We supply feed and indexing units to a large packaging-machine maker, whose contract with us is reopened every year. We need an AC servo motor with its matching cabinet drive, as one set that fits every unit we sell: 10,000 sets a year.

1. Output 1.3 kW: 8.3 N m continuous at 1500 rpm, 23 N m for 3 s, 3000 rpm at most. Supply: three-phase, 220 V.
2. The shaft carries 686 N across at mid-key and 196 N along it, either way. Bearings last 20,000 h at 1500 rpm.
3. The motor fits machines in the field: flange 130 mm square, pilot 110 h7 × 5, four 9 mm holes on a 145 mm circle, shaft 24 h6 × 55, key 8 × 7 × 36. No more than 185 mm behind the mounting face.
4. The drive goes on plates already tapped M5 at 150 × 74 mm. Room: 185 high, 95 wide, 175 deep, without plugs.
5. Our cable sets stay. Motor: MS3102A18-10P for power and a seven-pin 16 mm socket for position. Drive: 5.08 mm power plugs, EtherCAT in and out on RJ45, 15-pin D-sub, six-pin IEEE 1394.
6. Absolute position, 23 bits.
7. On an emergency stop the axis brakes itself from 3000 rpm with ten times the rotor's inertia, drive disabled. It need not hold a load at rest.
8. Motor IP65 with no air blown on it; drive IP20; surroundings up to 40 °C.
9. Status can be read, and settings changed, at the drive's front.
10. One fitter carries the set: 10 kg at most.
11. Wearing parts are stock sizes from several makers, and replaceable.

The maker should be an established drives firm with machining, presswork, winding, moulding, painting, electronics assembly and test, and regular suppliers of castings, forgings, extrusions, springs, rubber, plating and sheet metal.

# The design

## What the shaft asks

Rated power is 8.3 N m × 157 rad/s = 1.3 kW. The 686 N acts 31 mm ahead of the mounting face. With bearing centres 12.5 and 105 mm behind that face, the front bearing takes 686 × 136 / 92.5 = 1010 N and the rear one 320 N.

The motor has no air flow and 185 mm of length. The drive has one narrow box for two circuits, a fan and a braking resistor. These limits settle the layout.

## Choices that the room decides

| Choice | Taken | Alternative | Why it loses |
|---|---|---|---|
| Motor | Permanent magnets, 48 mm stack | Induction | About half the gap shear without a fan, so a 96 mm stack: 215 mm long |
| Winding | One coil per tooth, heads 12.5 mm high | Distributed, heads about 25 mm | About 192 mm long |
| Casing | Extruded tube, two cast shields | One cast pot | 1.5° draft over 70 mm leaves 1.8 mm a side to bore away |
| Casing metal | Aluminium | Iron | About 2.4 kg of casings and chassis becomes 6.4 kg; the set reaches 13 kg |
| Drive boards | Two, stacked | One flat board | 203 + 183 = 386 cm² on a flank of 18.5 × 17.5 = 324 cm² |

The shaft is the output. A reducer would add play and a faster motor.

## Making 8.3 N m in 48 mm

There are twelve slots and ten poles. The bore is 74 mm and the banded rotor 72.8 mm, which leaves a 0.6 mm gap. Gap shear is 8.3 / (2π × 0.0364² × 0.048) = 21 kPa.

Each tooth has 38 turns of 1.2 mm wire: 43 mm² of copper in a 74 mm² coil side, beside a 3 mm lane for the winding needle. The torque constant is estimated at 0.97 N m/A hot.

- **Rated current:** 8.3 / 0.97 = 8.6 A.
- **Peak current:** 23 / 0.97 = 24 A, taken as 25 A to allow for saturation, or 35 A crest. The power module allows 60 A.
- **Voltage at 3000 rpm:** 0.97 × 314 × √2/√3 = 249 V peak hot, estimated at 273 V cold. The link gives 220 × √2 = 311 V.
- **Copper loss:** a phase has 152 turns of 0.15 m, about 0.48 Ω hot, so 3 × 8.6² × 0.48 = 107 W. It leaves through the fins and the flange.

The stack is 120.2 mm across in a 120 mm bore. At 140 °C the aluminium has outgrown the steel by 0.17 mm. The remaining 0.03 mm holds about 100 N m at nominal sizes. The peak of 23 needs 0.007 mm, so the tolerances of bore and stack, still to be set, may take 0.023 mm together. Beyond that a dowel is needed; none is drawn.

## Bearings that stay put

The front 6206 is fixed both ways by shoulders and retaining rings. The rear 6204 floats against a 290 N wave spring, which exceeds the 196 N thrust and keeps the front bearing on its shoulder.

At worst the front bearing sees 1010 N across and 486 N along, an equivalent of 1.44 kN. With 19.5 kN of capacity it lasts (19.5 / 1.44)³ million turns, or 27,000 h. A 6205 would give about 12,000 h.

Both bearings sit in steel rings cast into the shields, because an aluminium seat would loosen as it warms. Bending at the step from 24 to 30 mm is 686 × 25 / 1357 = 13 MPa, and the peak torque adds 8.5 MPa of shear. With a notch factor of 3 that makes √(39² + 3 × 25.5²) = 59 MPa, against a fatigue strength of about 250 MPa for C45.

## A drive folded round its heat sink

A cast deck divides the box. Fan, fins and braking resistor lie on one side, the two stacked boards on the other. The module (40 W) and rectifier (10 W) press on milled pads under the deck. The link capacitors stand on the power board and pass through an opening in the deck, so their 40 mm length adds no width. A cast wall screens them from the resistor.

Carrying off 50 W with a 10 K rise needs 50 / (1.15 × 1005 × 0.01) = 4.3 litres of air a second. The braking resistor can add 60 W, and the same air then warms by 22 K. Whether the fan moves that much against fins and vents must be worked out from its curve before release.

For the emergency stop, a relay closes the windings through two 27 Ω resistors. The rotor has about 9.5 × 10⁻⁴ kg m², so a stop releases ½ × 11 × 9.5 × 10⁻⁴ × 314² = 515 J. That is 260 J each, of 400 J allowed.

## Pieces and how they are made

At 10,000 sets, dies and moulds suit nearly every shaped piece. The motor takes 960,000 sheets of each lamination a year.

| Piece | Material | Process, and what it asks |
|---|---|---|
| Front flange, rear shield, encoder cap | Aluminium A380 | Die cast, fits turned; draft, cored pockets |
| Chassis | Aluminium A380 | Die cast, pads milled; drafted fins |
| Housing | Aluminium 6063-T6 | Extruded, bored from the rear; one constant section |
| Seat rings, shaft | Steel C45 | Turned; shaft seats ground |
| Laminations | Electrical steel M400-50A, coated | Stamped 0.5 mm, stacks welded |
| Tooth insulators | PA6-GF30 V0 | Moulded |
| Slot liners and wedges | PET film | Cut and creased |
| Coil, power, control and display boards | FR4 | Etched |
| Balance rings | Aluminium 6061-T6 | Turned from tube |
| Fan, board and front covers | PC-ABS V0 | Moulded, slides for the end walls |
| Door | PC V0, smoked | Moulded |
| Keypad | Silicone | Pressed in a mould |
| Insulating sheet | PC V0 film | Die cut |
| Earth plate | Brass C260 | Stamped, nickel plated |
| Shipping cap and sleeve | LDPE | Moulded |
| Labels | PET film | Die cut |

Magnets, 23-bit encoder, bearings, seals, fan, power devices, resistors, connectors and screws are bought.

## Leads that can be plugged in

Three phase leads run half a turn round the rear bearing, from the power socket to a keyed plug on the coil board. They can be plugged in while the shield is held off. The encoder lead is looped for the same reason. In the drive, the display lead lets the front cover stand 50 mm off.

## Assembly and service

1. Weld, line and wind the stator, solder on its ring board, and shrink on the housing.
2. Fit the front bearing to the flange, press in the rotor, then add the shaft ring and lip seal.
3. Slide the housing over the rotor and screw it down.
4. Plug in the phase leads; fit shield, encoder and cap.
5. On the chassis, fit resistor, fan, insulating sheet and boards, then snap on the covers and add the earth plate.

Before a fan change, switch off the supply and wait until the POWER lamp is out: the link capacitors beside the fan hold 311 V until they have drained. To change the fan, take off the plugs and earth wires and unbolt the drive, because the cabinet screws' heads hold the fan cover in. Then remove the front cover, the fan cover, the fan's own plug and four screws. The lip seal comes out from the front and gives access to the shaft ring, so the rotor can be pressed out once the housing is off.

## Check against the brief

| Need | Verdict |
|---|---|
| 1. Ratings | 8.6 A and 249–273 V by calculation; torque and temperature to be tested |
| 2. Shaft and bearings | Loads met; 27,000 h of fatigue life by calculation, grease life to be tested |
| 3. Motor fit | Met: standard face, 166.7 of 185 mm long |
| 4. Drive fit | Met: 164 × 85 × 155.3 mm over rails and earth screws; 167 × 85 × 169 mm with the door open; room 185 × 95 × 175 mm |
| 5. Cable sets | Connector families as asked; the buyer must confirm pole counts, coding, pin order and the three-row D-sub drawn |
| 6. Position | Met by the bought encoder |
| 7. Emergency stop | 260 of 400 J by calculation; to be tested |
| 8. IP65, IP20, 40 °C | O-rings, gaskets and lip seal to be tested; drive vents at most 5.5 mm across against IP20's 12.5 mm probe, met; temperatures to be tested |
| 9. Front panel | Met: five digits and four keys behind a door |
| 10. Mass | 9 kg estimated; to be weighed |
| 11. Stock parts | Met: 6206, 6204, 30 × 45 × 5 seal, 60 mm fan; the drive must be unbolted for a new fan |

Trade-offs, some still open:

- Little voltage is left at 3000 rpm, so full torque is promised only to 1500 rpm.
- The 25 A peak exceeds the connectors' continuous 20 and 23 A, so it is allowed only for the 3 s asked, once the connectors' makers confirm a short-time rating.
- The fan draws through the flank, which must stay clear of its neighbour. The room leaves 10 mm at most; the buyer has yet to say how much of that lies on the fan's side.
- The covers overhang the cabinet screws, which need a ball-ended key leaned about 10°.
- A static discharge on the encoder pair may briefly exceed its line driver's steady limit, despite the protection array. This needs a discharge test, and first a comparison of the clamped pulse with the driver's pulse limit; if it is exceeded, series resistors or a tougher driver.

design.py (build123d, millimetres) builds the pieces and their assembly, and ends with product, the parts list, where each made piece names the folder of its shop programs. Its other words: bodies: what moves as one, the first standing still; joins: how the copies of a body hold; joints: a tree, each at 0 in the pose drawn; after: joints that move first; holds_by: the pair that keeps a setting, or hand, or load; stops: copies that meet at the end of a range; cables: drawn only; order: each copy with the way it comes from, and how far; show: about six seconds of the product at work; stands: false if it is held, hung or bolted down; mounted: what a wall, door or bench holds; in_place: wound, tied or threaded where it sits; limbs: a latch, tab or flap that bends as part of its piece; carries: the load of its use; yearly: how many are made in a year; spec: the ratings, loads, sizes and flows of such a product; drives: what moves each axis; tools: tool points with their payload. Part 1 of 3:

FILE: design.py
"""A 1.3 kW AC servo motor (130 flange, 8.3 N m, 1500 to 3000 rpm) and its 220 V drive, side by side as they are shipped."""
from functools import cache
from math import cos, radians, sin, tan

from build123d import *


# ---- Motor. Its pieces have z along the shaft, 0 at the mounting face, y up, and the sockets toward -x.
FRAME, FRAME_R, FLANGE_T, FLANGE_L = 130, 15, 11.5, 16
PILOT_D, PILOT_H, MOUNT_PCD, MOUNT_D = 110, 5, 145, 9  # flange face of the common 130 servo frame
TUBE_D, HOUSING_L = 128, 70
BLOCK_IN, BLOCK_OUT, FIN_PITCH, FIN_GAP = 19.5, 42.5, 5.2, 2.6
FIN_DEEP, FIN_SHALLOW, SIDE_GROOVES = 7, 2, (54.5, 59.7)
TIE_AT, NOTCH_W, NOTCH_DEEP = (-35.5, 58), 13, 7  # the screws' heads lie 0.8 under the mounting face
HOUSING_FRONT, HOUSING_REAR = -FLANGE_L, -FLANGE_L - HOUSING_L
FRONT_REGISTER, STATOR_BORE, REAR_REGISTER, TUBE_BORE = 118, 120, 122, 116  # stepped bore
SPIGOT_L, SPIGOT_WALL, SPIGOT_PLAY = 5, 3, 0.08
FRONT_UNDER, REAR_UNDER = 0.05, 0.15  # the registers are bored this much under, to hold the spigots closely once the shrunk-in stack has opened them
CORD, CORD_DEEP, CORD_WIDE = 1.5, 1.15, 2  # O-ring cord and its groove
WEB_T, FLANGE_RIBS, RIB_T = 4.5, 8, 3
SEAL_D, SEAL_W, SEAL_STOP_D, BEARING_STOP_D = 45, 5, 42, 54
FRONT_BEARING, FRONT_BEARING_Z = (30, 62, 16), -20.5  # 6206
REAR_BEARING, REAR_BEARING_Z = (20, 47, 14), -112  # 6204
FRONT_SEAT_D, FRONT_SEAT_L, REAR_SEAT_D, REAR_SEAT_L, SEAT_PLAY = 69, 20.5, 54, 18, 0.02
CLIP_GROOVE_D, CLIP_GROOVE_W = 65, 2.15  # groove for DIN 472 62 x 2
SPRING_GAP, SHIELD_HOLE_D = 2.5, 28
PLATE_T, DRUM_D, DRUM_END, DRUM_WALL = 11, 124, -121.5, 4
SHIELD_FINS, SHIELD_FIN_T, SHIELD_FIN_PITCH = 4, 3, 6.3
BOX_W, BOX_X, BOX_Z, BOX_FLOOR, BOX_WINDOW_D = 40, -82, -107, -60, 20
POWER_PITCH, POWER_FLANGE, POWER_BARREL, POWER_L = 27, 35, 28.6, 23  # MS3102A18-10P
EARTH_BOSS_AT, EARTH_BOSS_Z = (-41.5, 24), -107
BOSS_D, CAP_SEAT, CAP_SPIGOT_D, CAP_SPIGOT_L = 84, -129, 72, 3
EAR_X, EAR_Y, CAP_SCREW_AT = (-29, -10), 45.5, (-24, 41)
CAP_FLANGE_T, CAP_D, CAP_END, CAP_WALL = 5, 78.5, -166.5, 3
PAD_X, PAD_W, PAD_Y, PAD_Z, PAD_RECESS, PAD_DEEP = -45.5, 32, 10.5, -150.5, 26, 4
SIGNAL_PITCH, SIGNAL_FLANGE, SIGNAL_BARREL, SIGNAL_HOLE_D = 18, 25, 16, 15
ENCODER_Z, ENCODER_PCD, ENCODER_D, ENCODER_L = -127, 54, 40, 27
TIE_THREAD, CAP_THREAD, ENCODER_THREAD, EARTH_THREAD, POWER_THREAD, SIGNAL_THREAD, SHAFT_THREAD, TAIL_THREAD = 12, 6.5, 6.5, 8.5, 7.5, 5, 14, 9.5  # tapped depths
GASKET_FREE, GASKET_T = 1, 0.8  # as sold, and as screwed down
STOCK = 0.5  # what a casting has over its machined faces
DRAFT_OUT, DRAFT_IN, DRAFT_SHORT = 1, 2, 4
CORED_WALL, CORED_DEEP, RELIEF_D = 3, 7.5, 116  # pockets that keep the castings' walls even

# Twelve slots, ten poles; 38 turns of 1.2 wire a tooth, four teeth in series a phase: 0.97 N m/A when hot, 273 V peak at 3000 rpm when cold
SLOTS, POLES, SHEET_T, SHEETS, STACK_FRONT = 12, 10, 0.5, 96, -31
CORE_STEEL = "electrical steel M400-50A"  # the strip comes insulated on both faces, with a weldable C5 coat
STACK_L = SHEETS * SHEET_T
STACK_REAR = STACK_FRONT - STACK_L
STATOR_SHRINK = 0.2  # the aluminium housing still grips the stack at 160 C
STATOR_D, STATOR_ID, TOOTH_W, SHOE_X, YOKE_X, SLOT_MOUTH = STATOR_BORE + STATOR_SHRINK, 74, 10, 38.3, 53.3, 3.2
WELD_NOTCH_W, WELD_NOTCH_DEEP, PEG_X, PEG_HOLE_D = 4, 1.2, 56.3, 2
LINER_T, LINER_BEND, LINER_LIP, CUFF, WEDGE_W = 0.25, 0.4, 3.4, 3, 9  # film lines each slot and stands 3 past the stack; a wedge shuts its mouth
END_WALL, BRIDGE_H, END_H, WIRE_D, COIL_END_AT = 1.2, 4.5, 12.5, 1.2, (45.5, 4.5)
COIL_X, NEEDLE_LANE = (40, YOKE_X - LINER_T), 3  # beside the lane for the winding needle, a coil's side has 74 mm2 for 43 of copper
COIL_BOARD_D, COIL_BOARD_ID, BOARD_T = 111, 72, 1.6
PHASE_PLUG_ANGLE, PHASE_PLUG_R, PHASE_PITCH, PHASE_PLUG_W, PHASE_PLUG_H, PHASE_HOLE_D = 15, 45.7, 6.35, 10, 10, 1.9  # across the motor from the power socket
CORE_D, CORE_BORE, MAGNET_T, MAGNET_ARC, MAGNET_ROWS, BAND_T = 66, 32, 3, 31, 2, 0.4  # running gap 0.6
CORE_HOLE_D, CORE_HOLE_PCD, KEEPER_W, KEEPER_H, BALANCE_T, BALANCE_D = 8, 49, 2.2, 0.8, 4, 68
SHAFT_D, SHAFT_L, COLLAR_D, NECK_D, TAIL_D, TAIL_END = 24, 55, 36, 26, 9, -142
JOURNAL_OVER, CORE_OVER = 0.005, 0.04  # k5 journals; the rotor core's interference
BALANCE_BORE = CORE_BORE - 0.03  # tighter than the core, so that the aluminium still grips at 110 C
CORE_KEY_W, CORE_KEY_DEEP = 5, 2  # keyway for the rotor core's tooth
KEY_W, KEY_H, KEY_L, KEY_DEEP, KEY_Z = 8, 7, 36, 4, 31  # DIN 6885 A
KEYWAY_W = KEY_W - 0.03  # P9
SLEEVE_MOUTH, SLEEVE_WALL, SLEEVE_Z, SLEEVE_END = 24.4, 1, 11, 59
PLUG_CAP_D, PLUG_CAP_RIM, PLUG_CAP_X, PLUG_CAP_L = 32, 35, -107, 18.5
PLATE_SIZE, PLATE_Z, FILM_T = (51, 30), -51.5, 0.2
MOTOR_AT = (45, 112.3, FRAME / 2)

# ---- Drive. x runs from its foot to its head, d = -y from the back plate to the front, z across.
HEIGHT, DEPTH, WIDTH, WALL = 160, 150, 85, 2.5
SEAM_D, STRIP_LOW, STRIP_HIGH = 135, 44, 51
PARTING_Z, DECK_TOP, BACK_T, BACK_DRAFT = 45, 48, 4.5, 1.5
FIX_D, FIX_X, FIX_Z = 5.5, 5, 5.5  # M5 cabinet screws, 150 by 74 apart
FIN_FIRST, FIN_STEP, FINS, FIN_T, FIN_X, FIN_TOP = 19, 8.35, 9, 2.6, (7, 103), 70
FAN_AT, FAN_SIZE, FAN_T, FAN_PITCH, FAN_Z = (78, 44), 60, 15, 50, 63.5
BAY_X, BAY_D, LEAD_WINDOW = (41, 109), 89, (24, 46, 8, 20)  # openings in the deck
SHORT_FINS, BAFFLE, BAFFLE_TOP = 2, (109.6, 112.2, 88, 116), 72  # room for fingers at the two plugs; a wall that keeps the resistor's heat off the capacitors
SENSOR_AT, SENSOR_Z = (40, FIN_FIRST + 6 * FIN_STEP), 71  # the thermistor's post, over the power module
LIP_D, LIP_H, LIP_PLAY = (40, 90), 2.5, 0.15  # lips inside the side covers' end walls
POSTS, POWER_Z, CONTROL_Z = ((19, 16), (141, 16), (14, 128), (116, 121)), 34, 6.4
MODULE_AT, MODULE_SCREWS, BRIDGE_AT, PAD_LEVEL = (47, 65), 38, (92, 65), 43
MODULE_SIZE, BRIDGE_SIZE, PACKAGE_T, THERMAL_FREE, THERMAL_T = (44.4, 22), (35, 25), 5.4, 0.25, 0.2  # their thermal pads as sold, and as screwed down
CAPACITORS, CAPACITOR_D, CAPACITOR_L = ((58, 106), (92, 106)), 30, 40
RESISTOR_AT, RESISTOR_SCREWS = (134, 70), 104
STOP_RESISTORS, STOP_D, STOP_L, STOP_PITCH = ((38.6, 95.1), (46.3, 131.1)), 13, 20, 25.4  # the dynamic brake's, under the power board
EARTH_X, EARTH_W, EARTH_Z, EARTH_FACE, EARTH_SCREWS = 12, 10.5, (59.5, 80), 149.3, (64, 75.3)
EARTH_PLATE_T = 1.2  # it stands 0.5 over the cover, so that a flat lug seats on metal only
LUG_D, LUG_Z = 124, 43.5
POST_THREAD, FAN_THREAD, LUG_THREAD = 6.5, 11.5, 5  # tapped depths
LATCHES, LATCH_W = (16, 96.5), 19.5
LEDGE_Z, LEDGE_X, LEDGE_D, FOOT_Z, FOOT_D = 74, 11, 95, 11, (25, 50)
FOOT_WALL = 1.5
GRILLE_RINGS, GRILLE_FLAT, SPOKE_W = ((14.3, 19.8), (22.3, 25.2), (27.5, 32)), 60.6, 2.4
LOUVRE_X, LOUVRE_L, LOUVRE_W, LOUVRE_FIRST, LOUVRE_PITCH, LOUVRES = (120, 140.5), 17, 1.8, 26.8, 4, 25
VENT_PITCH, VENT_W = 4.5, 2.8
FRONT_HOOKS, HOOK_W, HOOK_WINDOW = (14, 69.5), 9, (129.5, 132.3)
LAP, BARB = 1.2, 0.5  # the outer leaf of a lap joint, and how far a hook catches
HEADER_PITCH, HEADER_D, MAINS_X, MOTOR_X, HEADER_H = 5.08, 138, 78.5, 35.8, 11.4
RJ45_X, DSUB_X, FIREWIRE_X, LAMP_AT = 115.7, 68.8, 29.5, (127.5, 33)
STACK_AT, STACK_WAYS, FAN_SOCKET_AT, SENSOR_SOCKET_AT, RESISTOR_SOCKET_AT = (132, 38), 13, (40, 14), (29, 14), (59.6, 127.5)
KK_PITCH, KK_H, VH_PITCH, VH_H = 2.54, 16.5, 7.92, 16  # Molex KK 254 and JST VH, mated
DOOR_X, DOOR_Z, DOOR_T, HINGE_AT, HINGE_D, HINGE_Z = 135, (2.5, 51), 2, (157, 147), 2, (4.7, 48.8)
EYE_D, EYE_T, EYE_PLAY, STUB_L = 4.4, 2, 0.1, 0.9  # the door is bowed to spring its two closed eyes over stubs in the cover
TONGUE_Z, TONGUE_ROOT, TONGUE_SLIT, NUB_D, NUB_R, TONGUE_BEND = (25, 29), 136.5, 1, 148.3, 0.6, 1.6  # a sprung nub that the door rides over and then rests on, open
GRIP_Z, GRIP_L, GRIP_PROUD, GRIP_UNDER = (31, 48), 3.5, 0.6, 1.2  # the door's lip, with room for a nail under it
CATCH_X, CATCH_D, CATCH_Z, CATCH_DEEP, CATCH_BEND = DOOR_X + 1, 144.4, (25, 29), 0.45, 5  # the edge that the door's catch takes
KEY_WEB, KEY_PROUD, PLUNGER_END = 0.6, 0.6, 2.85  # over switches 2.5 high with 0.15 of travel
KEY_X, KEY_ROW, KEY_D, DIGIT_X, DIGIT_ROW = 141, (13.5, 22.5, 31.5, 40.5), 5, 150, (12, 19.5, 27, 34.5, 42)  # behind the door
DISPLAY_D, DISPLAY_X, DISPLAY_Z, DISPLAY_SCREWS = 142.5, (135.5, 157), (3, 66), ((141.5, 6.3), (146, 52))
PANEL_SOCKET_AT, DISPLAY_SOCKET_AT = (136, 119), (145.5, 27)
POWER_TOP, CONTROL_TOP = POWER_Z + BOARD_T, CONTROL_Z + BOARD_T
BOARD_FRONT = 146.5
SERIAL_SIZE, SERIAL_D = (20, 5.5), 47.5

CUT = Mode.SUBTRACT
SIDE = Plane(origin=(0, 0, 0), x_dir=(0, 0, 1), z_dir=(-1, 0, 0))  # the motor's socket side: along the shaft, up, outward
FRONT = Plane.XZ  # the drive's front: x, z, depth
FOOT = Plane(origin=(0, 0, 0), x_dir=(0, -1, 0), z_dir=(-1, 0, 0))  # the drive's foot: depth, z, outward
MIDDLE = Plane.YZ.offset(HEIGHT / 2)


# ---- Features. Each works on the part that is being built; a draft narrows it from w0 toward w1.
def turn(angle):
    return Plane.XY.rotated((0, 0, angle))


def polar(r, angle):
    return r * cos(radians(angle)), r * sin(radians(angle))


def quarters(at):
    x, y = at
    return [(x, y), (-y, x), (-x, -y), (y, -x)]


def square(u, v, pitch):
    return [(u + a * pitch / 2, v + b * pitch / 2) for a in (-1, 1) for b in (-1, 1)]


def pads(boxes, w0, w1, draft=0, r=0, on=Plane.XY, mode=Mode.ADD):
    """Rectangles (u0, u1, v0, v1) on a plane, extruded from w0 to w1."""
    with BuildSketch(on.offset(w0)) as sketch:
        for u0, u1, v0, v1 in boxes:
            with Locations(((u0 + u1) / 2, (v0 + v1) / 2)):
                RectangleRounded(abs(u1 - u0), abs(v1 - v0), r) if r else Rectangle(abs(u1 - u0), abs(v1 - v0))
    extrude(sketch.sketch, amount=abs(w1 - w0), dir=on.z_dir * (1 if w1 > w0 else -1), taper=draft, mode=mode)


def pad(u0, u1, v0, v1, w0, w1, **how):
    pads([(u0, u1, v0, v1)], w0, w1, **how)


def brick(x0, x1, d0, d1, z0, z1, **how):
    pad(x0, x1, -d1, -d0, z0, z1, **how)


def plan(points):
    return [(x, -d) for x, d in points]


def prism(points, w0, w1, draft=0, on=Plane.XY, mode=Mode.ADD):
    with BuildSketch(on.offset(w0)) as sketch:
        with BuildLine():
            Polyline(*points, close=True)
        make_face()
    extrude(sketch.sketch, amount=abs(w1 - w0), dir=on.z_dir * (1 if w1 > w0 else -1), taper=draft, mode=mode)


def turned(profile, at=((0, 0),), on=Plane.XY, mode=Mode.ADD):
    """A profile of (radius, height), revolved about the plane's normal at each place."""
    with BuildPart(mode=Mode.PRIVATE) as one:
        with BuildSketch(Plane.XZ):
            with BuildLine():
                Polyline(*profile, close=True)
            make_face()
        revolve(axis=Axis.Z)
    add([one.part.moved(on.location * Pos(u, v)) for u, v in at], mode=mode)


def posts(at, d, w0, w1, draft=0, **how):
    turned([(0, w0), (d / 2, w0), (d / 2 - abs(w1 - w0) * tan(radians(draft)), w1), (0, w1)], at, **how)


def disc(d, w0, w1, **how):
    posts([(0, 0)], d, w0, w1, **how)


def ring(bore, d, w0, w1, **how):
    turned([(bore / 2, w0), (d / 2, w0), (d / 2, w1), (bore / 2, w1)], **how)


TAP_DRILL = {3: 2.5, 4: 3.3, 5: 4.2, 6: 5}
PITCH = {3: 0.5, 4: 0.7, 5: 0.8, 6: 1}


def tapped(at, m, w0, w1, on=Plane.XY):
    """Blind holes, threaded from w0 to w1 and drilled three pitches further."""
    way, r = (1 if w1 > w0 else -1), TAP_DRILL[m] / 2
    floor = w1 + way * 3 * PITCH[m]
    turned([(0, w0), (m / 2, w0), (m / 2, w1), (r, w1), (r, floor), (0, floor + way * r * tan(radians(31)))], at, on, CUT)


def cored(at, m, w0, way, on=Plane.XY, mode=CUT):
    """The tapered lead that a die's pin leaves for a tapped hole."""
    posts(at, TAP_DRILL[m], w0, w0 + way * 2.8 * TAP_DRILL[m], draft=3, on=on, mode=mode)


def edges_at(part, axis, value):
    return part.edges().filter_by(lambda e: all(abs(Vector(e @ t).dot(axis.direction) - value) < 1e-4 for t in (0, 0.4, 1)))


# ---- Motor: casing
def fin_blocks(z0, z1, draft, reach=FRAME / 2):
    for angle in range(0, 360, 90):
        pads([(BLOCK_IN, BLOCK_OUT, 43, reach), (-BLOCK_OUT, -BLOCK_IN, 43, reach)], z0, z1, draft, 0.8, turn(angle))


def spigot_cut(d, face, way):
    """What the lathe takes off a shield: its joint face, the spigot with its O-ring groove and lead-in, and the spigot's end."""
    r = (d - SPIGOT_PLAY) / 2
    steps = [(100, 0), (r, 0), (r, 1.2), (r - CORD_DEEP, 1.2), (r - CORD_DEEP, 1.2 + CORD_WIDE), (r, 1.2 + CORD_WIDE), (r, SPIGOT_L - 0.5), (r - 0.5, SPIGOT_L),
             (r - SPIGOT_WALL - 1, SPIGOT_L), (r - SPIGOT_WALL - 1, SPIGOT_L + 1), (100, SPIGOT_L + 1)]
    turned([(radius, face + way * z) for radius, z in steps], mode=CUT)


def seat_outside(d, length):
    """A seat ring's outside, with the groove that keys it in the casting."""
    return [(d / 2, 0), (d / 2, length / 2 - 1.5), (d / 2 - 0.8, length / 2 - 1.5), (d / 2 - 0.8, length / 2 + 1.5), (d / 2, length / 2 + 1.5), (d / 2, length)]


FRONT_SEAT_Z = FRONT_BEARING_Z + FRONT_BEARING[2]
REAR_SEAT_Z = REAR_BEARING_Z - SPRING_GAP
MOUNT_HOLES = [polar(MOUNT_PCD / 2, angle) for angle in range(45, 360, 90)]


def flange_pockets(u0, u1, reach, floor):
    """Pockets in the mounting face between the pilot's land and the rim, along each side."""
    with BuildSketch(Plane(origin=(0, 0, STOCK), x_dir=(-1, 0, 0), z_dir=(0, 0, -1))) as pockets:
        with PolarLocations(0, 4):
            with Locations(((u0 + u1) / 2, reach / 2)):
                Rectangle(u1 - u0, reach)
        Circle(RELIEF_D / 2, mode=CUT)
        fillet(pockets.vertices(), 1)
    extrude(pockets.sketch, amount=STOCK - floor, taper=3, mode=CUT)


@cache
def front_flange_casting():
    parting, back, hub_end = -NOTCH_DEEP, HOUSING_FRONT - STOCK, FRONT_SEAT_Z - FRONT_SEAT_L
    half, room = FRAME / 2, FRONT_REGISTER - 2 * SPIGOT_WALL
    with BuildPart() as part:
        pad(-half, half, -half, half, parting, STOCK, draft=DRAFT_OUT, r=FRAME_R)
        pad(-half, half, -half, half, parting, back, draft=DRAFT_OUT, r=FRAME_R)
        with BuildPart(mode=CUT):
            for angle in range(0, 360, 90):
                pad(BLOCK_OUT - 0.2, half + 5, BLOCK_OUT - 0.2, half + 5, back, -FLANGE_T, draft=DRAFT_IN, on=turn(angle))
            disc(TUBE_D + 0.4, -FLANGE_T, back, draft=DRAFT_IN, mode=CUT)
        disc(FRONT_REGISTER + 2 * STOCK + 0.4, back, back - SPIGOT_L, draft=DRAFT_IN)
        disc(PILOT_D + 2 * STOCK + 0.4, STOCK, PILOT_H + STOCK, draft=DRAFT_IN)
        for angle in range(0, 360, 90):
            pad(TIE_AT[0] - NOTCH_W / 2, TIE_AT[0] + NOTCH_W / 2, TIE_AT[1] - 5.2, half + 10, STOCK, parting, draft=DRAFT_SHORT, r=5.5, on=turn(angle), mode=CUT)
        # Ribbed recess inside the pilot
        with BuildPart(mode=CUT):
            turned([(27.5, PILOT_H + STOCK), (51, PILOT_H + STOCK), (50.6, 0), (27.9, 0)])
            for k in range(FLANGE_RIBS):
                pad(25, 53, -RIB_T / 2, RIB_T / 2, 0, PILOT_H - 1.5, draft=DRAFT_SHORT, on=turn(k * 360 / FLANGE_RIBS), mode=CUT)
        # Room for the end turns, with the bearing hub and its ribs
        with BuildPart(mode=CUT):
            disc(room, back - SPIGOT_L, -WEB_T, draft=DRAFT_IN)
            for k in range(FLANGE_RIBS):
                pad(34, 58, -RIB_T / 2, RIB_T / 2, -WEB_T, -14, draft=3, on=turn((k + 0.5) * 360 / FLANGE_RIBS), mode=CUT)
        disc(FRONT_SEAT_D + 7, -WEB_T, hub_end, draft=1.5)
        turned([(0, FRONT_SEAT_Z), *[(r, FRONT_SEAT_Z - z) for r, z in seat_outside(FRONT_SEAT_D, FRONT_SEAT_L)], (0, hub_end)], mode=CUT)
        disc(BEARING_STOP_D, FRONT_SEAT_Z, -2, draft=DRAFT_SHORT, mode=CUT)
        turned([(0, PILOT_H + STOCK), (SEAL_D / 2 - STOCK + 0.1, PILOT_H + STOCK), (SEAL_D / 2 - STOCK - 0.3, STOCK), (SEAL_STOP_D / 2, STOCK), (SEAL_STOP_D / 2 - 0.2, -2), (0, -2)], mode=CUT)
        posts(MOUNT_HOLES, MOUNT_D - 0.6, STOCK, -FLANGE_T, draft=DRAFT_IN, mode=CUT)
        posts(quarters(TIE_AT), 5, back, parting, draft=3, mode=CUT)
        flange_pockets(CORED_WALL - BLOCK_OUT, 26.5, half - CORED_WALL, WEB_T - FLANGE_L)
        for angle in range(0, 360, 90):  # and round the mounting bosses
            pad(RELIEF_D / 2, RELIEF_D / 2 + 6.5, -9.5, 3, STOCK, WEB_T - FLANGE_T, draft=3, r=2.5, on=turn(angle + 45), mode=CUT)
            pad(36, 48.5, 57.8, half - CORED_WALL, STOCK, WEB_T - FLANGE_T, draft=3, r=2, on=turn(angle), mode=CUT)
        posts(quarters((-47.5, 60)), 3.5, STOCK, WEB_T - FLANGE_T, draft=3, mode=CUT)
        posts(quarters((-30.5, 54.3)), 3, back, back + CORED_DEEP, draft=3, mode=CUT)
    return part.part


def make_front_flange():
    pilot, seal = PILOT_D / 2 - 0.01, SEAL_D / 2
    with BuildPart() as part:
        add(front_flange_casting())
        turned([(100, 0), (pilot, 0), (pilot, PILOT_H - 0.5), (pilot - 0.5, PILOT_H), (seal + 0.5, PILOT_H), (seal, PILOT_H - 0.5), (seal, PILOT_H - SEAL_W),
                (0, PILOT_H - SEAL_W), (0, PILOT_H + 1), (100, PILOT_H + 1)], mode=CUT)
        spigot_cut(FRONT_REGISTER, HOUSING_FRONT, -1)
        posts(MOUNT_HOLES, MOUNT_D, 0, -FLANGE_T, mode=CUT)
        posts(quarters(TIE_AT), 5.5, 0, HOUSING_FRONT, mode=CUT)
    return part.part


@cache
def housing_section():
    """The extruded section: a tube with eight fin blocks; the four that take screws are grooved less deep."""
    top = FRAME / 2
    with BuildSketch() as section:
        with PolarLocations(0, 4):
            with Locations(*[(way * (BLOCK_IN + BLOCK_OUT) / 2, top - 11) for way in (1, -1)]):
                Rectangle(BLOCK_OUT - BLOCK_IN, 22)
        with PolarLocations(0, 4):
            grooves = [BLOCK_IN + 1.5 * FIN_GAP + k * FIN_PITCH for k in range(4)]
            with Locations(*[(x, top) for x in grooves]):
                Rectangle(FIN_GAP, 2 * FIN_DEEP, mode=CUT)
            with Locations(*[(-x + 0.4, top) for x in grooves]):
                Rectangle(FIN_GAP, 2 * FIN_SHALLOW, mode=CUT)
            with Locations(*[(-BLOCK_OUT, y) for y in SIDE_GROOVES]):
                Rectangle(FIN_GAP, FIN_GAP, mode=CUT)
        Circle(TUBE_D / 2)
        fillet(section.vertices().filter_by(lambda v: max(abs(v.X), abs(v.Y)) > top - 0.01), 0.5)
        Circle(TUBE_BORE / 2, mode=CUT)
    return section.sketch


def housing_bore():
    """(radius, z) from the rear end to the front; the stator stops on the second step."""
    rear, stator, front = (REAR_REGISTER - REAR_UNDER) / 2, STATOR_BORE / 2, (FRONT_REGISTER - FRONT_UNDER) / 2
    step = HOUSING_REAR + SPIGOT_L + 0.5
    return [(rear + 0.5, HOUSING_REAR), (rear, HOUSING_REAR + 1), (rear, step), (stator + 0.5, step), (stator, step + 1), (stator, STACK_FRONT), (front, STACK_FRONT),
            (front, HOUSING_FRONT - 1), (front + 0.5, HOUSING_FRONT)]


def make_housing():
    with BuildPart() as part:
        extrude(Pos(0, 0, HOUSING_REAR) * housing_section(), amount=HOUSING_L)
        turned([(0, HOUSING_REAR), *housing_bore(), (0, HOUSING_FRONT)], mode=CUT)
        tapped(quarters(TIE_AT), 5, HOUSING_FRONT, HOUSING_FRONT - TIE_THREAD)
        tapped(quarters(TIE_AT), 5, HOUSING_REAR, HOUSING_REAR + TIE_THREAD)
    return part.part


def cap_rim(z0, z1):
    """The round with four ears that the shield's boss and the cap's flange share."""
    disc(BOSS_D, z0, z1, draft=DRAFT_IN)
    for angle in range(0, 360, 90):
        pad(*EAR_X, 24, EAR_Y, z0, z1, draft=DRAFT_IN, r=3, on=turn(angle))


ENCODER_SCREWS = [polar(ENCODER_PCD / 2, angle) for angle in (0, 120, 240)]
SHIELD_PARTING = BOX_Z + BOX_W / 2


def shield_box_room():
    """The room behind the power socket and its window into the motor."""
    with BuildPart() as room:
        half = POWER_FLANGE / 2 - 1.5
        pad(BOX_Z - half, BOX_Z + half, -half, half, -BOX_X, -BOX_FLOOR, draft=DRAFT_OUT, on=SIDE)
        posts(square(BOX_Z, 0, POWER_PITCH), 6, -BOX_X, -BOX_FLOOR, draft=-DRAFT_OUT, on=SIDE, mode=CUT)
        pads([(u - 2, u + 2, v - 2, v + 2) for u, v in square(BOX_Z, 0, 2 * half)], -BOX_X, -BOX_FLOOR, on=SIDE, mode=CUT)
        cored(square(BOX_Z, 0, POWER_PITCH), 3, -BOX_X, -1, SIDE, Mode.ADD)
        posts([(BOX_Z + 2, 0)], BOX_WINDOW_D, -BOX_FLOOR, -BOX_FLOOR - 7, draft=DRAFT_SHORT, on=SIDE)
    return room.part


def shield_room():
    with BuildPart() as room:
        disc(REAR_REGISTER - 2 * SPIGOT_WALL, HOUSING_REAR + SPIGOT_L + STOCK, DRUM_END + DRUM_WALL, draft=1.5)
        fillet(edges_at(room, Axis.Z, DRUM_END + DRUM_WALL), 1.5)
    return room.part


@cache
def rear_shield_casting():
    face, back, floor = HOUSING_REAR + STOCK, HOUSING_REAR - PLATE_T, DRUM_END + DRUM_WALL
    with BuildPart() as part:
        disc(DRUM_D, back, DRUM_END, draft=1.5)
        fillet(edges_at(part, Axis.Z, DRUM_END), 2.5)
        for end, draft in ((back, DRAFT_OUT), (face, DRAFT_SHORT)):
            disc(TUBE_D, SHIELD_PARTING, end, draft=draft)
            fin_blocks(SHIELD_PARTING, end, draft)
        disc(REAR_REGISTER + 2 * STOCK + 0.4, face, face + SPIGOT_L, draft=DRAFT_IN)
        with BuildPart() as fins:
            middles = [(BLOCK_IN + BLOCK_OUT) / 2 + (k - (SHIELD_FINS - 1) / 2) * SHIELD_FIN_PITCH for k in range(SHIELD_FINS)]
            for angle in (0, 180):
                pads([(x - SHIELD_FIN_T / 2, x + SHIELD_FIN_T / 2, 40, FRAME / 2 - 0.25) for x in middles], back, DRUM_END + 0.4, DRAFT_OUT, on=turn(angle))
            fillet(edges_at(fins, Axis.Z, DRUM_END + 0.4).filter_by(lambda e: abs(e.center().Y) > 60), 3)
        with BuildPart() as box:
            pad(BOX_X - 2, -56, -BOX_W / 2, BOX_W / 2, SHIELD_PARTING, SHIELD_PARTING - BOX_W, draft=DRAFT_OUT)
            split(bisect_by=SIDE.offset(-BOX_X), keep=Keep.BOTTOM)
            fillet(edges_at(box, Axis.Z, SHIELD_PARTING - BOX_W).filter_by(lambda e: e.center().X > BOX_X + 1), 1)
        cap_rim(DRUM_END, CAP_SEAT - STOCK)
        disc(CAP_SPIGOT_D + 2 * STOCK + 0.2, CAP_SEAT - STOCK, CAP_SEAT - CAP_SPIGOT_L - STOCK, draft=DRAFT_IN)
        disc(CAP_SPIGOT_D - 4, CAP_SEAT - CAP_SPIGOT_L - STOCK, DRUM_END, draft=3, mode=CUT)
        posts(ENCODER_SCREWS, 8, DRUM_END, ENCODER_Z - STOCK, draft=DRAFT_SHORT)
        add(shield_room(), mode=CUT)
        add(shield_box_room(), mode=CUT)
        # Pockets behind the fin blocks, the box and the cap's boss
        for angle in range(0, 360, 90):
            prism([(23, 62), (23, 59.2), (37, 51.5), (39.5, 51.5), (39.5, 62)], face, face - CORED_DEEP, 3, turn(angle), CUT)
        for at, d in (((-25.3, 60), 4.5), ((-38.6, 51.6), 3)):
            posts(quarters(at), d, face, face - CORED_DEEP, draft=3, mode=CUT)
        posts(quarters(TIE_AT), 5, face, back, draft=3, mode=CUT)
        pads([(-70.5, -62.5, way * 13.3, way * 17.5) for way in (1, -1)], face, face - CORED_DEEP - 1.5, 3, 1.5, mode=CUT)
        turned([(36.3, floor), (39.7, floor), (39.4, floor - 5), (36.6, floor - 5)], mode=CUT)
        posts(quarters((-16.5, 39.5)), 5, floor, floor - CORED_DEEP, draft=3, mode=CUT)
        # Bearing hub, ribs and earth boss
        disc(REAR_SEAT_D + 8, floor, REAR_SEAT_Z + REAR_SEAT_L, draft=DRAFT_IN)
        for angle in range(0, 360, 60):
            pad(29, 58.5, -RIB_T / 2, RIB_T / 2, floor, floor + 9, draft=3, on=turn(angle + 30))
            pad(35, 41, -RIB_T / 2, RIB_T / 2, floor, floor - 5.5, draft=-3, on=turn(angle + 30))
        posts([EARTH_BOSS_AT], 9.5, floor, EARTH_BOSS_Z, draft=3)
        cored([EARTH_BOSS_AT], 4, EARTH_BOSS_Z, -1)
        cored(quarters(CAP_SCREW_AT), 3, CAP_SEAT - STOCK, 1)
        cored(ENCODER_SCREWS, 3, ENCODER_Z - STOCK, 1)
        turned([(0, REAR_SEAT_Z), *[(r, REAR_SEAT_Z + z) for r, z in seat_outside(REAR_SEAT_D, REAR_SEAT_L)], (0, REAR_SEAT_Z + REAR_SEAT_L)], mode=CUT)
        turned([(0, REAR_SEAT_Z), (18, REAR_SEAT_Z), (17.8, floor), (SHIELD_HOLE_D / 2, floor), (SHIELD_HOLE_D / 2 - 0.3, DRUM_END), (0, DRUM_END)], mode=CUT)
    return part.part


def make_rear_shield():
    r, end = (CAP_SPIGOT_D - 0.06) / 2, CAP_SEAT - CAP_SPIGOT_L
    with BuildPart() as part:
        add(rear_shield_casting())
        spigot_cut(REAR_REGISTER, HOUSING_REAR, 1)
        turned([(54, CAP_SEAT), (r, CAP_SEAT), (r, end + 0.5), (r - 0.5, end), (0, end), (0, end - 1), (54, end - 1)], mode=CUT)
        disc(ENCODER_PCD + 10, ENCODER_Z, end, mode=CUT)
        posts(quarters(TIE_AT), 5.5, HOUSING_REAR, HOUSING_REAR - PLATE_T, mode=CUT)
        tapped(quarters(CAP_SCREW_AT), 3, CAP_SEAT, CAP_SEAT + CAP_THREAD)
        tapped(ENCODER_SCREWS, 3, ENCODER_Z, ENCODER_Z + ENCODER_THREAD)
        tapped([EARTH_BOSS_AT], 4, EARTH_BOSS_Z, EARTH_BOSS_Z - EARTH_THREAD)
        tapped(square(BOX_Z, 0, POWER_PITCH), 3, -BOX_X, -BOX_X - POWER_THREAD, SIDE)
    return part.part


CAP_PARTING = CAP_SEAT - CAP_FLANGE_T


def cap_room():
    with BuildPart() as room:
        disc(CAP_SPIGOT_D - 0.6, CAP_SEAT + STOCK, CAP_END + CAP_WALL, draft=1.6)
        fillet(edges_at(room, Axis.Z, CAP_END + CAP_WALL), 1.5)
        # A rib that keeps the socket's two lower screw holes blind
        y = PAD_Y - SIGNAL_PITCH / 2
        pad(PAD_X, -31.8, y - 4.2, y + 4.2, CAP_END, PAD_Z + SIGNAL_PITCH / 2 + 4, draft=1.6, r=1.5, mode=CUT)
    return room.part


def cap_socket_room():
    half = PAD_RECESS / 2 + 0.2
    with BuildPart() as room:
        pad(PAD_Z - half, PAD_Z + half, PAD_Y - half, PAD_Y + half, -PAD_X, -PAD_X - PAD_DEEP, draft=DRAFT_SHORT, r=2.5, on=SIDE)
        posts([(PAD_Z, PAD_Y)], SIGNAL_HOLE_D, -PAD_X - PAD_DEEP, 28, draft=3, on=SIDE)
        cored(square(PAD_Z, PAD_Y, SIGNAL_PITCH), 3, -PAD_X - PAD_DEEP, -1, SIDE, Mode.ADD)
    return room.part


@cache
def encoder_cap_casting():
    with BuildPart() as part:
        disc(CAP_D, CAP_PARTING, CAP_END, draft=1.5)
        pad(PAD_X - 2, -10, PAD_Y - PAD_W / 2, PAD_Y + PAD_W / 2, CAP_PARTING, CAP_END, draft=DRAFT_OUT)
        split(bisect_by=SIDE.offset(-PAD_X), keep=Keep.BOTTOM)
        fillet(edges_at(part, Axis.Z, CAP_END).filter_by(lambda e: e.center().X > PAD_X + 1), 1.2)
        cap_rim(CAP_PARTING, CAP_SEAT + STOCK)
        add(cap_room(), mode=CUT)
        add(cap_socket_room(), mode=CUT)
    return part.part


def cap_mouth():
    """(radius, z) of the turned mouth: face, O-ring rebate and the bore for the shield's spigot."""
    r = CAP_SPIGOT_D / 2
    return [(r + 2.1, CAP_SEAT), (r + 2.1, CAP_SEAT - CORD_DEEP), (r, CAP_SEAT - CORD_DEEP), (r, CAP_SEAT - CAP_SPIGOT_L - 0.5), (r - 1, CAP_SEAT - CAP_SPIGOT_L - 1.5)]


def make_encoder_cap():
    with BuildPart() as part:
        add(encoder_cap_casting())
        turned([(0, CAP_SEAT + 1), (60, CAP_SEAT + 1), (60, CAP_SEAT), *cap_mouth(), (0, cap_mouth()[-1][1])], mode=CUT)
        posts(quarters(CAP_SCREW_AT), 3.4, CAP_SEAT, CAP_PARTING, mode=CUT)
        floor = -PAD_X - PAD_DEEP
        tapped(square(PAD_Z, PAD_Y, SIGNAL_PITCH), 3, floor, floor - SIGNAL_THREAD, SIDE)
    return part.part


def front_seat_bore():
    r, groove = (FRONT_BEARING[1] + SEAT_PLAY) / 2, FRONT_BEARING[2]
    return [(r + 0.5, FRONT_SEAT_L), (r, FRONT_SEAT_L - 0.5), (r, groove + CLIP_GROOVE_W), (CLIP_GROOVE_D / 2, groove + CLIP_GROOVE_W), (CLIP_GROOVE_D / 2, groove), (r, groove), (r, 0)]


def make_front_seat_ring():
    with BuildPart() as part:
        turned([*seat_outside(FRONT_SEAT_D, FRONT_SEAT_L), *front_seat_bore()])
    return part.part


def make_rear_seat_ring():
    r = (REAR_BEARING[1] + SEAT_PLAY) / 2
    with BuildPart() as part:
        turned([*seat_outside(REAR_SEAT_D, REAR_SEAT_L), (r + 0.5, REAR_SEAT_L), (r, REAR_SEAT_L - 0.5), (r, 0)])
    return part.part


# ---- Motor: stator
@cache
def stator_bore_outline():
    """What is punched out of a stator lamination: the bore, and each slot with its mouth."""
    with BuildSketch() as outline:
        with BuildSketch(mode=Mode.ADD):
            RegularPolygon(YOKE_X, SLOTS, major_radius=False, rotation=180 / SLOTS)
            RegularPolygon(SHOE_X, SLOTS, major_radius=False, rotation=180 / SLOTS, mode=CUT)
            with PolarLocations((SHOE_X + YOKE_X) / 2, SLOTS):
                Rectangle(YOKE_X - SHOE_X + 2, TOOTH_W, mode=CUT)
        with PolarLocations(SHOE_X, SLOTS, 180 / SLOTS):
            Rectangle(6, SLOT_MOUTH)
        Circle(STATOR_ID / 2)
    return outline.sketch


def stator_outline():
    """Four notches, in which the stack's weld seams lie."""
    with BuildSketch() as outline:
        Circle(STATOR_D / 2)
        with PolarLocations(STATOR_BORE / 2, 4):
            Rectangle(2 * WELD_NOTCH_DEEP, WELD_NOTCH_W, mode=CUT)
    return outline.sketch


def make_stator_lamination():
    with BuildPart() as part:
        with BuildSketch():
            add(stator_outline())
            add(stator_bore_outline(), mode=CUT)
            with PolarLocations(PEG_X, SLOTS):
                Circle(PEG_HOLE_D / 2, mode=CUT)
        extrude(amount=SHEET_T)
    return part.part


def slot_line(inset, lip):
    """Corners of a line inset from the walls of the slot that follows the tooth on +x: from the back of one shoe round to the other's."""
    shoe, flank, yoke = SHOE_X + inset, TOOTH_W / 2 + inset, YOKE_X - inset
    half = [(shoe, TOOTH_W / 2 + lip), (shoe, flank), (yoke, flank)]
    beyond = [tuple(Vector(x, -y).rotate(Axis.Z, 360 / SLOTS))[:2] for x, y in reversed(half)]
    return [*half, (yoke, yoke * tan(radians(180 / SLOTS))), *beyond]


def wedge_line(inset):
    """The wedge lies on the liner's two lips."""
    x = SHOE_X + LINER_T + inset
    ridge, edge = x * tan(radians(180 / SLOTS)), (SHOE_X + LINER_T) * tan(radians(180 / SLOTS)) - WEDGE_W / 2
    return [(x, edge), (x, ridge), tuple(Vector(x, -edge).rotate(Axis.Z, 360 / SLOTS))[:2]]


def creased_film(outer, inner):
    """Film between two creased lines, as long as the stack and its cuffs; z = 0 is its rear end."""
    with BuildPart() as part:
        with BuildSketch():
            with BuildLine():
                FilletPolyline(*outer, radius=LINER_BEND + LINER_T)
                FilletPolyline(*inner, radius=LINER_BEND)
                Line(outer[0], inner[0])
                Line(outer[-1], inner[-1])
            make_face()
        extrude(amount=STACK_L + 2 * CUFF, dir=(0, 0, 1))
    return part.part


def make_slot_liner():
    return creased_film(slot_line(0, LINER_LIP), slot_line(LINER_T, LINER_LIP))


def make_slot_wedge():
    return creased_film(wedge_line(LINER_T), wedge_line(0))


END_PARTING = CUFF + 0.2


def make_tooth_insulator():
    """The cap on a tooth's end: it stands between the liners' cuffs, on a peg, and carries the end turns between two flanges. z = 0 is the stack's face."""
    inner, outer, half = COIL_X[0] - 1.1, YOKE_X + 0.05, TOOTH_W / 2
    with BuildPart() as part:
        pad(inner + 0.5, outer + 0.5, -half - LINER_T, half + LINER_T, END_PARTING, BRIDGE_H, draft=0.55)
        fillet(edges_at(part, Axis.Z, BRIDGE_H).filter_by(Axis.X), 1.2)
        flanges = [(inner, COIL_X[0], -8.8, 8.8), (outer, outer + END_WALL, -11, 11)]
        pads(flanges, END_PARTING, END_H, 0.55)
        pads([(inner, outer + 0.5, 0.05 - half, half - 0.05), flanges[1], (outer, PEG_X + 1.3, -1.3, 1.3)], END_PARTING, 0, 0.55)
        pad(inner + END_WALL, outer - 0.1, END_WALL - half, half - END_WALL, 0, END_PARTING, draft=1, mode=CUT)
        posts([(PEG_X, 0)], PEG_HOLE_D - 0.1, 0, -3, draft=1)
    return part.part


def make_coil():
    half, end = TOOTH_W / 2 + LINER_T, STACK_L / 2 + BRIDGE_H
    with BuildPart() as part:
        for x in COIL_X:
            build = x * tan(radians(180 / SLOTS)) - NEEDLE_LANE / 2 / cos(radians(180 / SLOTS)) - half
            with BuildSketch(Plane.YZ.offset(x)):
                RectangleRounded(2 * (half + build), 2 * (end + build), 1.2 + build)
        loft()
        pad(-half, half, -end, end, *COIL_X, r=1.1, on=Plane.YZ, mode=CUT)
        pad(COIL_X[1] - LINER_BEND, COIL_X[1], -half - LINER_BEND, half + LINER_BEND, -STACK_L / 2 - CUFF, STACK_L / 2 + CUFF, mode=CUT)  # clear of the liner's creases
        posts([(COIL_END_AT[0], way * COIL_END_AT[1]) for way in (1, -1)], WIRE_D, -end - 2, -STACK_L / 2 - END_H - BOARD_T - 1)
    return part.part


def coil_ends():
    """Start and finish of each coil on the coil board."""
    return [[(Rot(0, 0, k * 360 / SLOTS) * Pos(COIL_END_AT[0], way * COIL_END_AT[1])).position for way in (-1, 1)] for k in range(SLOTS)]


PHASE_RADII = [PHASE_PLUG_R + k * PHASE_PITCH for k in (0, 1, -1)]  # U, V, W
PHASE_PINS, COIL_BOARD_Z = [polar(r, PHASE_PLUG_ANGLE) for r in PHASE_RADII], STACK_REAR - END_H - BOARD_T


def make_coil_board():
    with BuildPart() as part:
        ring(COIL_BOARD_ID, COIL_BOARD_D, 0, BOARD_T)
        posts([(end.X, end.Y) for coil in coil_ends() for end in coil], WIRE_D + 0.2, 0, BOARD_T, mode=CUT)
        posts(PHASE_PINS, PHASE_HOLE_D, 0, BOARD_T, mode=CUT)
    return part.part


# ---- Motor: rotor
# Radii of what is ground: output end h6, front journal, core seat, rear journal, encoder seat
SHAFT_SEATS = (SHAFT_D / 2 - 0.005, (FRONT_BEARING[0] + JOURNAL_OVER) / 2, (CORE_BORE + CORE_OVER) / 2, (REAR_BEARING[0] + JOURNAL_OVER) / 2, TAIL_D / 2 - 0.005)


def shaft_profile():
    """(radius, z) from the output end to the encoder end."""
    (out, front, core, rear, tail), collar, neck = SHAFT_SEATS, COLLAR_D / 2, NECK_D / 2
    core_front, core_rear, shoulder = STACK_FRONT + BALANCE_T, STACK_REAR - BALANCE_T - 1, REAR_BEARING_Z + REAR_BEARING[2]
    return [(out - 1, SHAFT_L), (out, SHAFT_L - 1), (out, PILOT_H + 1), (front - 0.6, PILOT_H + 1), (front, PILOT_H - 0.5), (front, FRONT_BEARING_Z), (collar, FRONT_BEARING_Z),
            (collar, core_front), (core, core_front), (core, core_rear + 1), (core - 0.5, core_rear), (neck, core_rear), (neck, shoulder), (rear, shoulder),
            (rear, REAR_BEARING_Z - 0.5), (rear - 0.5, REAR_BEARING_Z - 1.5), (rear - 0.5, ENCODER_Z + 1), (tail, ENCODER_Z + 1), (tail, TAIL_END + 0.5), (tail - 0.5, TAIL_END)]


SHAFT_GROOVE_D, SHAFT_GROOVE_W = 28.6, 1.6  # groove for DIN 471 30 x 1.5


def make_shaft():
    with BuildPart() as part:
        turned([(0, SHAFT_L), *shaft_profile(), (0, TAIL_END)])
        ring(SHAFT_GROOVE_D, COLLAR_D, FRONT_SEAT_Z, FRONT_SEAT_Z + SHAFT_GROOVE_W, mode=CUT)
        with BuildSketch(Plane.XZ.offset(SHAFT_D / 2 - KEY_DEEP)):
            with Locations((0, KEY_Z)):
                SlotCenterToCenter(KEY_L - KEY_W, KEYWAY_W, rotation=90)
        extrude(amount=KEY_H, mode=CUT)
        with BuildSketch(Plane.XZ.offset(CORE_BORE / 2 - CORE_KEY_DEEP)):
            with Locations((0, STACK_REAR)):
                SlotCenterToCenter(2 * STACK_L, CORE_KEY_W, rotation=90)
        extrude(amount=KEY_H, mode=CUT)
        tapped([(0, 0)], 6, SHAFT_L, SHAFT_L - SHAFT_THREAD)
        tapped([(0, 0)], 4, TAIL_END, TAIL_END + TAIL_THREAD)
    return part.part


def rotor_outline():
    with BuildSketch() as outline:
        Circle(CORE_D / 2)
        with PolarLocations(CORE_D / 2, POLES, 180 / POLES):
            Rectangle(2 * KEEPER_H, KEEPER_W)
    return outline.sketch


def rotor_bore_outline():
    """The bore, with the tooth that sets the poles on the shaft and carries the torque."""
    with BuildSketch() as outline:
        Circle(CORE_BORE / 2)
        with Locations((0, -CORE_BORE / 2)):
            Rectangle(CORE_KEY_W - 0.04, 2 * (CORE_KEY_DEEP - 0.2), mode=CUT)
    return outline.sketch


def make_rotor_lamination():
    with BuildPart() as part:
        with BuildSketch():
            add(rotor_outline())
            add(rotor_bore_outline(), mode=CUT)
            with PolarLocations(CORE_HOLE_PCD / 2, POLES):
                Circle(CORE_HOLE_D / 2, mode=CUT)
        extrude(amount=SHEET_T)
    return part.part


def make_balance_ring():
    with BuildPart() as part:
        ring(BALANCE_BORE, BALANCE_D, 0, BALANCE_T)
        chamfer(part.edges().filter_by(GeomType.CIRCLE), 0.4)
    return part.part


def make_magnet():
    with BuildPart() as part:
        with BuildSketch(Plane.XZ.rotated((0, 0, -MAGNET_ARC / 2))):
            with Locations((CORE_D / 2, 0)):
                Rectangle(MAGNET_T, STACK_L / MAGNET_ROWS, align=Align.MIN)
        revolve(axis=Axis.Z, revolution_arc=MAGNET_ARC)
    return part.part


def make_magnet_band():
    with BuildPart() as part:
        ring(CORE_D + 2 * MAGNET_T, CORE_D + 2 * (MAGNET_T + BAND_T), 0, STACK_L)
    return part.part


# ---- Motor: shipping caps and labels
def make_socket_cap():
    """z = 0 is the closed end's rim; six ribs inside grip the socket's thread."""
    r, bore = PLUG_CAP_D / 2, POWER_BARREL / 2
    with BuildPart() as part:
        turned([(0, -0.8), (r - 1, -0.8), (r - 0.8, 0), (PLUG_CAP_RIM / 2 - 0.4, 0), (PLUG_CAP_RIM / 2, -0.6), (PLUG_CAP_RIM / 2, -1.6), (r + 0.1, -1.6), (r - 0.1, -PLUG_CAP_L),
                (bore + 0.45, -PLUG_CAP_L), (bore + 0.25, -2.3), (0, -2.3)])
        for angle in range(30, 360, 60):
            pad(bore - 0.4, bore + 0.9, -0.7, 0.7, -2.3, 1.5 - PLUG_CAP_L, draft=0.55, on=turn(angle))
        with BuildSketch(Plane.XY.offset(-0.8)):
            Circle(5.5)
            split(bisect_by=Plane.XZ.offset(-0.5), keep=Keep.TOP)
        extrude(amount=1.5, taper=5)
    return part.part


def sleeve_form(grow, top):
    """The shaft and its key with a draft, grown by a wall."""
    r = SLEEVE_MOUTH / 2 + grow
    with BuildPart() as form:
        disc(2 * r, SLEEVE_Z, top, draft=0.55)
        pad(-KEY_W / 2 - 0.5 - grow, KEY_W / 2 + 0.5 + grow, -SHAFT_D / 2 - KEY_H + KEY_DEEP - 0.45 - grow, -5, SLEEVE_Z, KEY_Z + KEY_L / 2 + 1 + grow, draft=0.55, r=0.6 + grow)
    return form.part

def make_shaft_sleeve():
    with BuildPart() as part:
        add(sleeve_form(SLEEVE_WALL, SLEEVE_END))
        fillet(edges_at(part, Axis.Z, SLEEVE_END), 1.5)
        add(sleeve_form(0, SLEEVE_END - SLEEVE_WALL), mode=CUT)
    return part.part


def make_rating_plate():
    long, wide = PLATE_SIZE
    with BuildPart() as part:
        ring(TUBE_D, TUBE_D + 2 * FILM_T, PLATE_Z - long / 2, PLATE_Z + long / 2)
        pad(PLATE_Z - long / 2, PLATE_Z + long / 2, -wide / 2, wide / 2, 55, 70, r=2.5, on=SIDE, mode=Mode.INTERSECT)
    return part.part


def warning_outline():
    with BuildSketch() as outline:
        Polygon((3, 19), (-26, 0), (3, -19), align=None)
        split(bisect_by=Plane.YZ.offset(-15), keep=Keep.TOP)
        fillet(outline.vertices().filter_by(lambda v: v.X > 0), 1.5)
        with Locations((-13, 0)):
            Circle(8.7)
    return outline.sketch


def make_warning_label():
    with BuildPart() as part:
        extrude(warning_outline(), amount=FILM_T)
    return part.part


# ---- Drive: chassis
def back_plate_face(z):
    return BACK_T - abs(z - PARTING_Z) * tan(radians(BACK_DRAFT))


MODULE_HOLES = [(MODULE_AT[0] + way * MODULE_SCREWS / 2, MODULE_AT[1]) for way in (-1, 1)]
RESISTOR_HOLES = [(RESISTOR_AT[0], RESISTOR_AT[1] + way * RESISTOR_SCREWS / 2) for way in (-1, 1)]
FAN_HOLES = square(*FAN_AT, FAN_PITCH)
HEAT_PADS = [(MODULE_AT[0] - 23.5, MODULE_AT[0] + 23.5, MODULE_AT[1] - 10.5, MODULE_AT[1] + 10.5), (BRIDGE_AT[0] - 17.5, BRIDGE_AT[0] + 17.5, BRIDGE_AT[1] - 12.5, BRIDGE_AT[1] + 12.5)]
DECK_FRONT, RESISTOR_BOSS_Z = SEAM_D - 2, 41


def chassis_fixings():
    """Two open slots at the foot and two holes at the head, with the relief between the back plate's feet."""
    with BuildPart() as cuts:
        for z in (FIX_Z, WIDTH - FIX_Z):
            pad(-6, FIX_X, z - FIX_D / 2 - 0.2, z + FIX_D / 2 + 0.2, 0, BACK_T, draft=DRAFT_SHORT, on=FRONT)
            posts([(FIX_X, z), (HEIGHT - FIX_X, z)], FIX_D + 0.5, 0, BACK_T, draft=DRAFT_SHORT, on=FRONT)
        pad(35, HEIGHT - 35, -5, WIDTH + 5, 0, 0.5, draft=30, on=FRONT)
    return cuts.part


@cache
def chassis_casting():
    lean = tan(radians(DRAFT_OUT))
    with BuildPart() as part:
        # Deck with a rim at each end, notched for the covers' latches
        for top, rim, draft in ((DECK_TOP, STRIP_HIGH, DRAFT_IN), (STRIP_LOW, STRIP_LOW, DRAFT_SHORT)):
            brick(4, HEIGHT - 4, 2, DECK_FRONT, PARTING_Z, top, draft=draft)
            spans = [(2, LATCHES[0] - 0.2), (LATCHES[0] + LATCH_W + 0.2, LATCHES[1] - 0.2), (LATCHES[1] + LATCH_W + 0.2, SEAM_D - 0.2)]
            pads([(x0, x1, -d1, -d0) for d0, d1 in spans for x0, x1 in ((0, 4.5), (HEIGHT - 4.5, HEIGHT))], PARTING_Z, rim, draft)
        for d in LATCHES:
            for x, way in ((0, 1), (HEIGHT, -1)):
                barb = [(LAP - BARB, PARTING_Z), (5.5, PARTING_Z), (5.3, 43), (LAP + 0.3, 43), (LAP - BARB, PARTING_Z - 0.5)]
                prism([(x + way * u, z) for u, z in barb], d + 11, d + 16, on=FRONT)
        brick(0, 8.5, LUG_D - 4, LUG_D + 4, PARTING_Z, 40, draft=DRAFT_IN)
        for root, rim, tip in ((DECK_TOP, STRIP_HIGH, STRIP_HIGH + LIP_H), (PARTING_Z, STRIP_LOW, STRIP_LOW - LIP_H)):  # they locate the side covers along the height
            x = WALL + LIP_PLAY - abs(rim - root) * lean
            pads([(x0, x0 + WALL, -LIP_D[1], -LIP_D[0]) for x0 in (x, HEIGHT - x - WALL)], root, tip, DRAFT_OUT)
        for z0, z1 in ((PARTING_Z, DECK_TOP), (PARTING_Z, STRIP_LOW)):
            brick(*BAY_X, BAY_D, DEPTH, z0, z1, draft=-DRAFT_SHORT, r=6, mode=CUT)
            brick(*LEAD_WINDOW, z0, z1, draft=-DRAFT_SHORT, r=2, mode=CUT)
        # Back plate
        with BuildPart():
            prism([(0, 0), (back_plate_face(0), 0), (BACK_T, PARTING_Z), (back_plate_face(WIDTH), WIDTH), (0, WIDTH)], 0, -HEIGHT, on=FOOT)
            prism([(0, PARTING_Z), (PARTING_Z * lean, 0), (HEIGHT - PARTING_Z * lean, 0), (HEIGHT, PARTING_Z), (HEIGHT - (WIDTH - PARTING_Z) * lean, WIDTH), ((WIDTH - PARTING_Z) * lean, WIDTH)],
                  0, BACK_T, on=FRONT, mode=Mode.INTERSECT)
        add(chassis_fixings(), mode=CUT)
        # Fins, lowered under the fan, and the fan's posts
        with BuildPart():
            fins = [(LEAD_WINDOW[1] + 1 if k < SHORT_FINS else FIN_X[0], FIN_FIRST + k * FIN_STEP) for k in range(FINS)]
            pads([(x, FIN_X[1], -d - FIN_T / 2, -d + FIN_T / 2) for x, d in fins], DECK_TOP, FIN_TOP, 1.5)
            brick(FAN_AT[0] - 32, FAN_AT[0] + 32, 8, FAN_AT[1] + 36, FIN_TOP, FAN_Z - 2, draft=3, mode=CUT)
        posts(plan(FAN_HOLES), 9, DECK_TOP, FAN_Z, draft=DRAFT_IN)
        cored(plan(FAN_HOLES), 4, FAN_Z, -1)
        posts(plan([SENSOR_AT]), 7.5, DECK_TOP, SENSOR_Z, draft=DRAFT_OUT)
        cored(plan([SENSOR_AT]), 3, SENSOR_Z, -1)
        brick(*BAFFLE, DECK_TOP, BAFFLE_TOP, draft=1.5)
        # Under the deck: board posts, heat pads and the resistor's bosses
        posts(plan(POSTS), 8, STRIP_LOW, POWER_TOP - STOCK, draft=3)
        pads([(x0, x1, -d1, -d0) for x0, x1, d0, d1 in HEAT_PADS], STRIP_LOW, PAD_LEVEL - STOCK, DRAFT_SHORT, 2)
        posts(plan(RESISTOR_HOLES), 8.5, STRIP_LOW, RESISTOR_BOSS_Z, draft=DRAFT_SHORT)
        # Earth post
        x0, x1, behind = EARTH_X - EARTH_W / 2, EARTH_X + EARTH_W / 2, DEPTH - WALL - 0.5
        for top, draft in ((DECK_TOP, DRAFT_IN), (STRIP_LOW, DRAFT_SHORT)):
            brick(x0 - 0.9, x1 + 0.9, DECK_FRONT - 2, behind - 1, PARTING_Z, top, draft=draft)
        with BuildPart():
            brick(x0 - 0.9, x1 + 0.9, 141.5, behind + 2, PARTING_Z, EARTH_Z[1], draft=1.5)
            split(bisect_by=FRONT.offset(behind), keep=Keep.BOTTOM)
        with BuildPart():  # gusset against the screwdriver's push
            brick(EARTH_X - 1.8, EARTH_X + 1.8, 120, 143, DECK_TOP, 61, draft=1.5)
            prism([(121, DECK_TOP), (142, 61), (119, 62), (119, DECK_TOP)], 0, -2 * EARTH_X, on=FOOT, mode=CUT)
        pad(x0, x1, *EARTH_Z, behind, EARTH_FACE, draft=DRAFT_SHORT, r=1, on=FRONT)
    return part.part


def make_chassis():
    with BuildPart() as part:
        add(chassis_casting())
        pads([(x0 - 1, x1 + 1, -d1 - 1, -d0 + 1) for x0, x1, d0, d1 in HEAT_PADS], PAD_LEVEL, PAD_LEVEL - 1, mode=CUT)
        posts(plan(POSTS), 9, POWER_TOP, POWER_TOP - 1, mode=CUT)
        tapped(plan(POSTS), 3, POWER_TOP, POWER_TOP + POST_THREAD)
        posts(plan([*MODULE_HOLES, BRIDGE_AT]), 3, PAD_LEVEL, DECK_TOP, mode=CUT)
        posts(plan(RESISTOR_HOLES), 4, RESISTOR_BOSS_Z, DECK_TOP, mode=CUT)
        tapped(plan(FAN_HOLES), 4, FAN_Z, FAN_Z - FAN_THREAD)
        tapped(plan([SENSOR_AT]), 3, SENSOR_Z, SENSOR_Z - POST_THREAD)
        posts([(EARTH_X, z) for z in EARTH_SCREWS], 4, EARTH_FACE, 141, on=FRONT, mode=CUT)
        tapped([(LUG_D, LUG_Z)], 3, 0, -LUG_THREAD, FOOT)
    return part.part


def make_earth_plate():
    with BuildPart() as part:
        pad(-EARTH_W / 2, EARTH_W / 2, *EARTH_Z, 0, EARTH_PLATE_T, r=1)
        posts([(0, z) for z in EARTH_SCREWS], 4.3, 0, EARTH_PLATE_T, mode=CUT)
    return part.part


def make_serial_label():
    with BuildPart() as part:
        pad(-SERIAL_SIZE[0] / 2, SERIAL_SIZE[0] / 2, 0, SERIAL_SIZE[1], 0, FILM_T, r=1)
    return part.part


# ---- Drive: covers
def both_ends(shape, mode):
    add([shape, shape.mirror(MIDDLE)], mode=mode)


def corner_recess(points, z0, z1, lean=0, slope=0):
    """The corner that a cover leaves open for a cabinet screw, from the ledge at z0 out to z1."""
    way = 1 if z1 > z0 else -1
    with BuildPart() as recess:
        with BuildSketch(Plane(origin=(0, 0, z0), x_dir=(1, 0, way * tan(radians(slope))), z_dir=(-way * tan(radians(slope)), 0, 1))):
            with BuildLine():
                Polyline(*plan(points), close=True)
            make_face()
        extrude(amount=abs(z1 - z0), dir=(tan(radians(lean)), 0, way))
    return recess.part
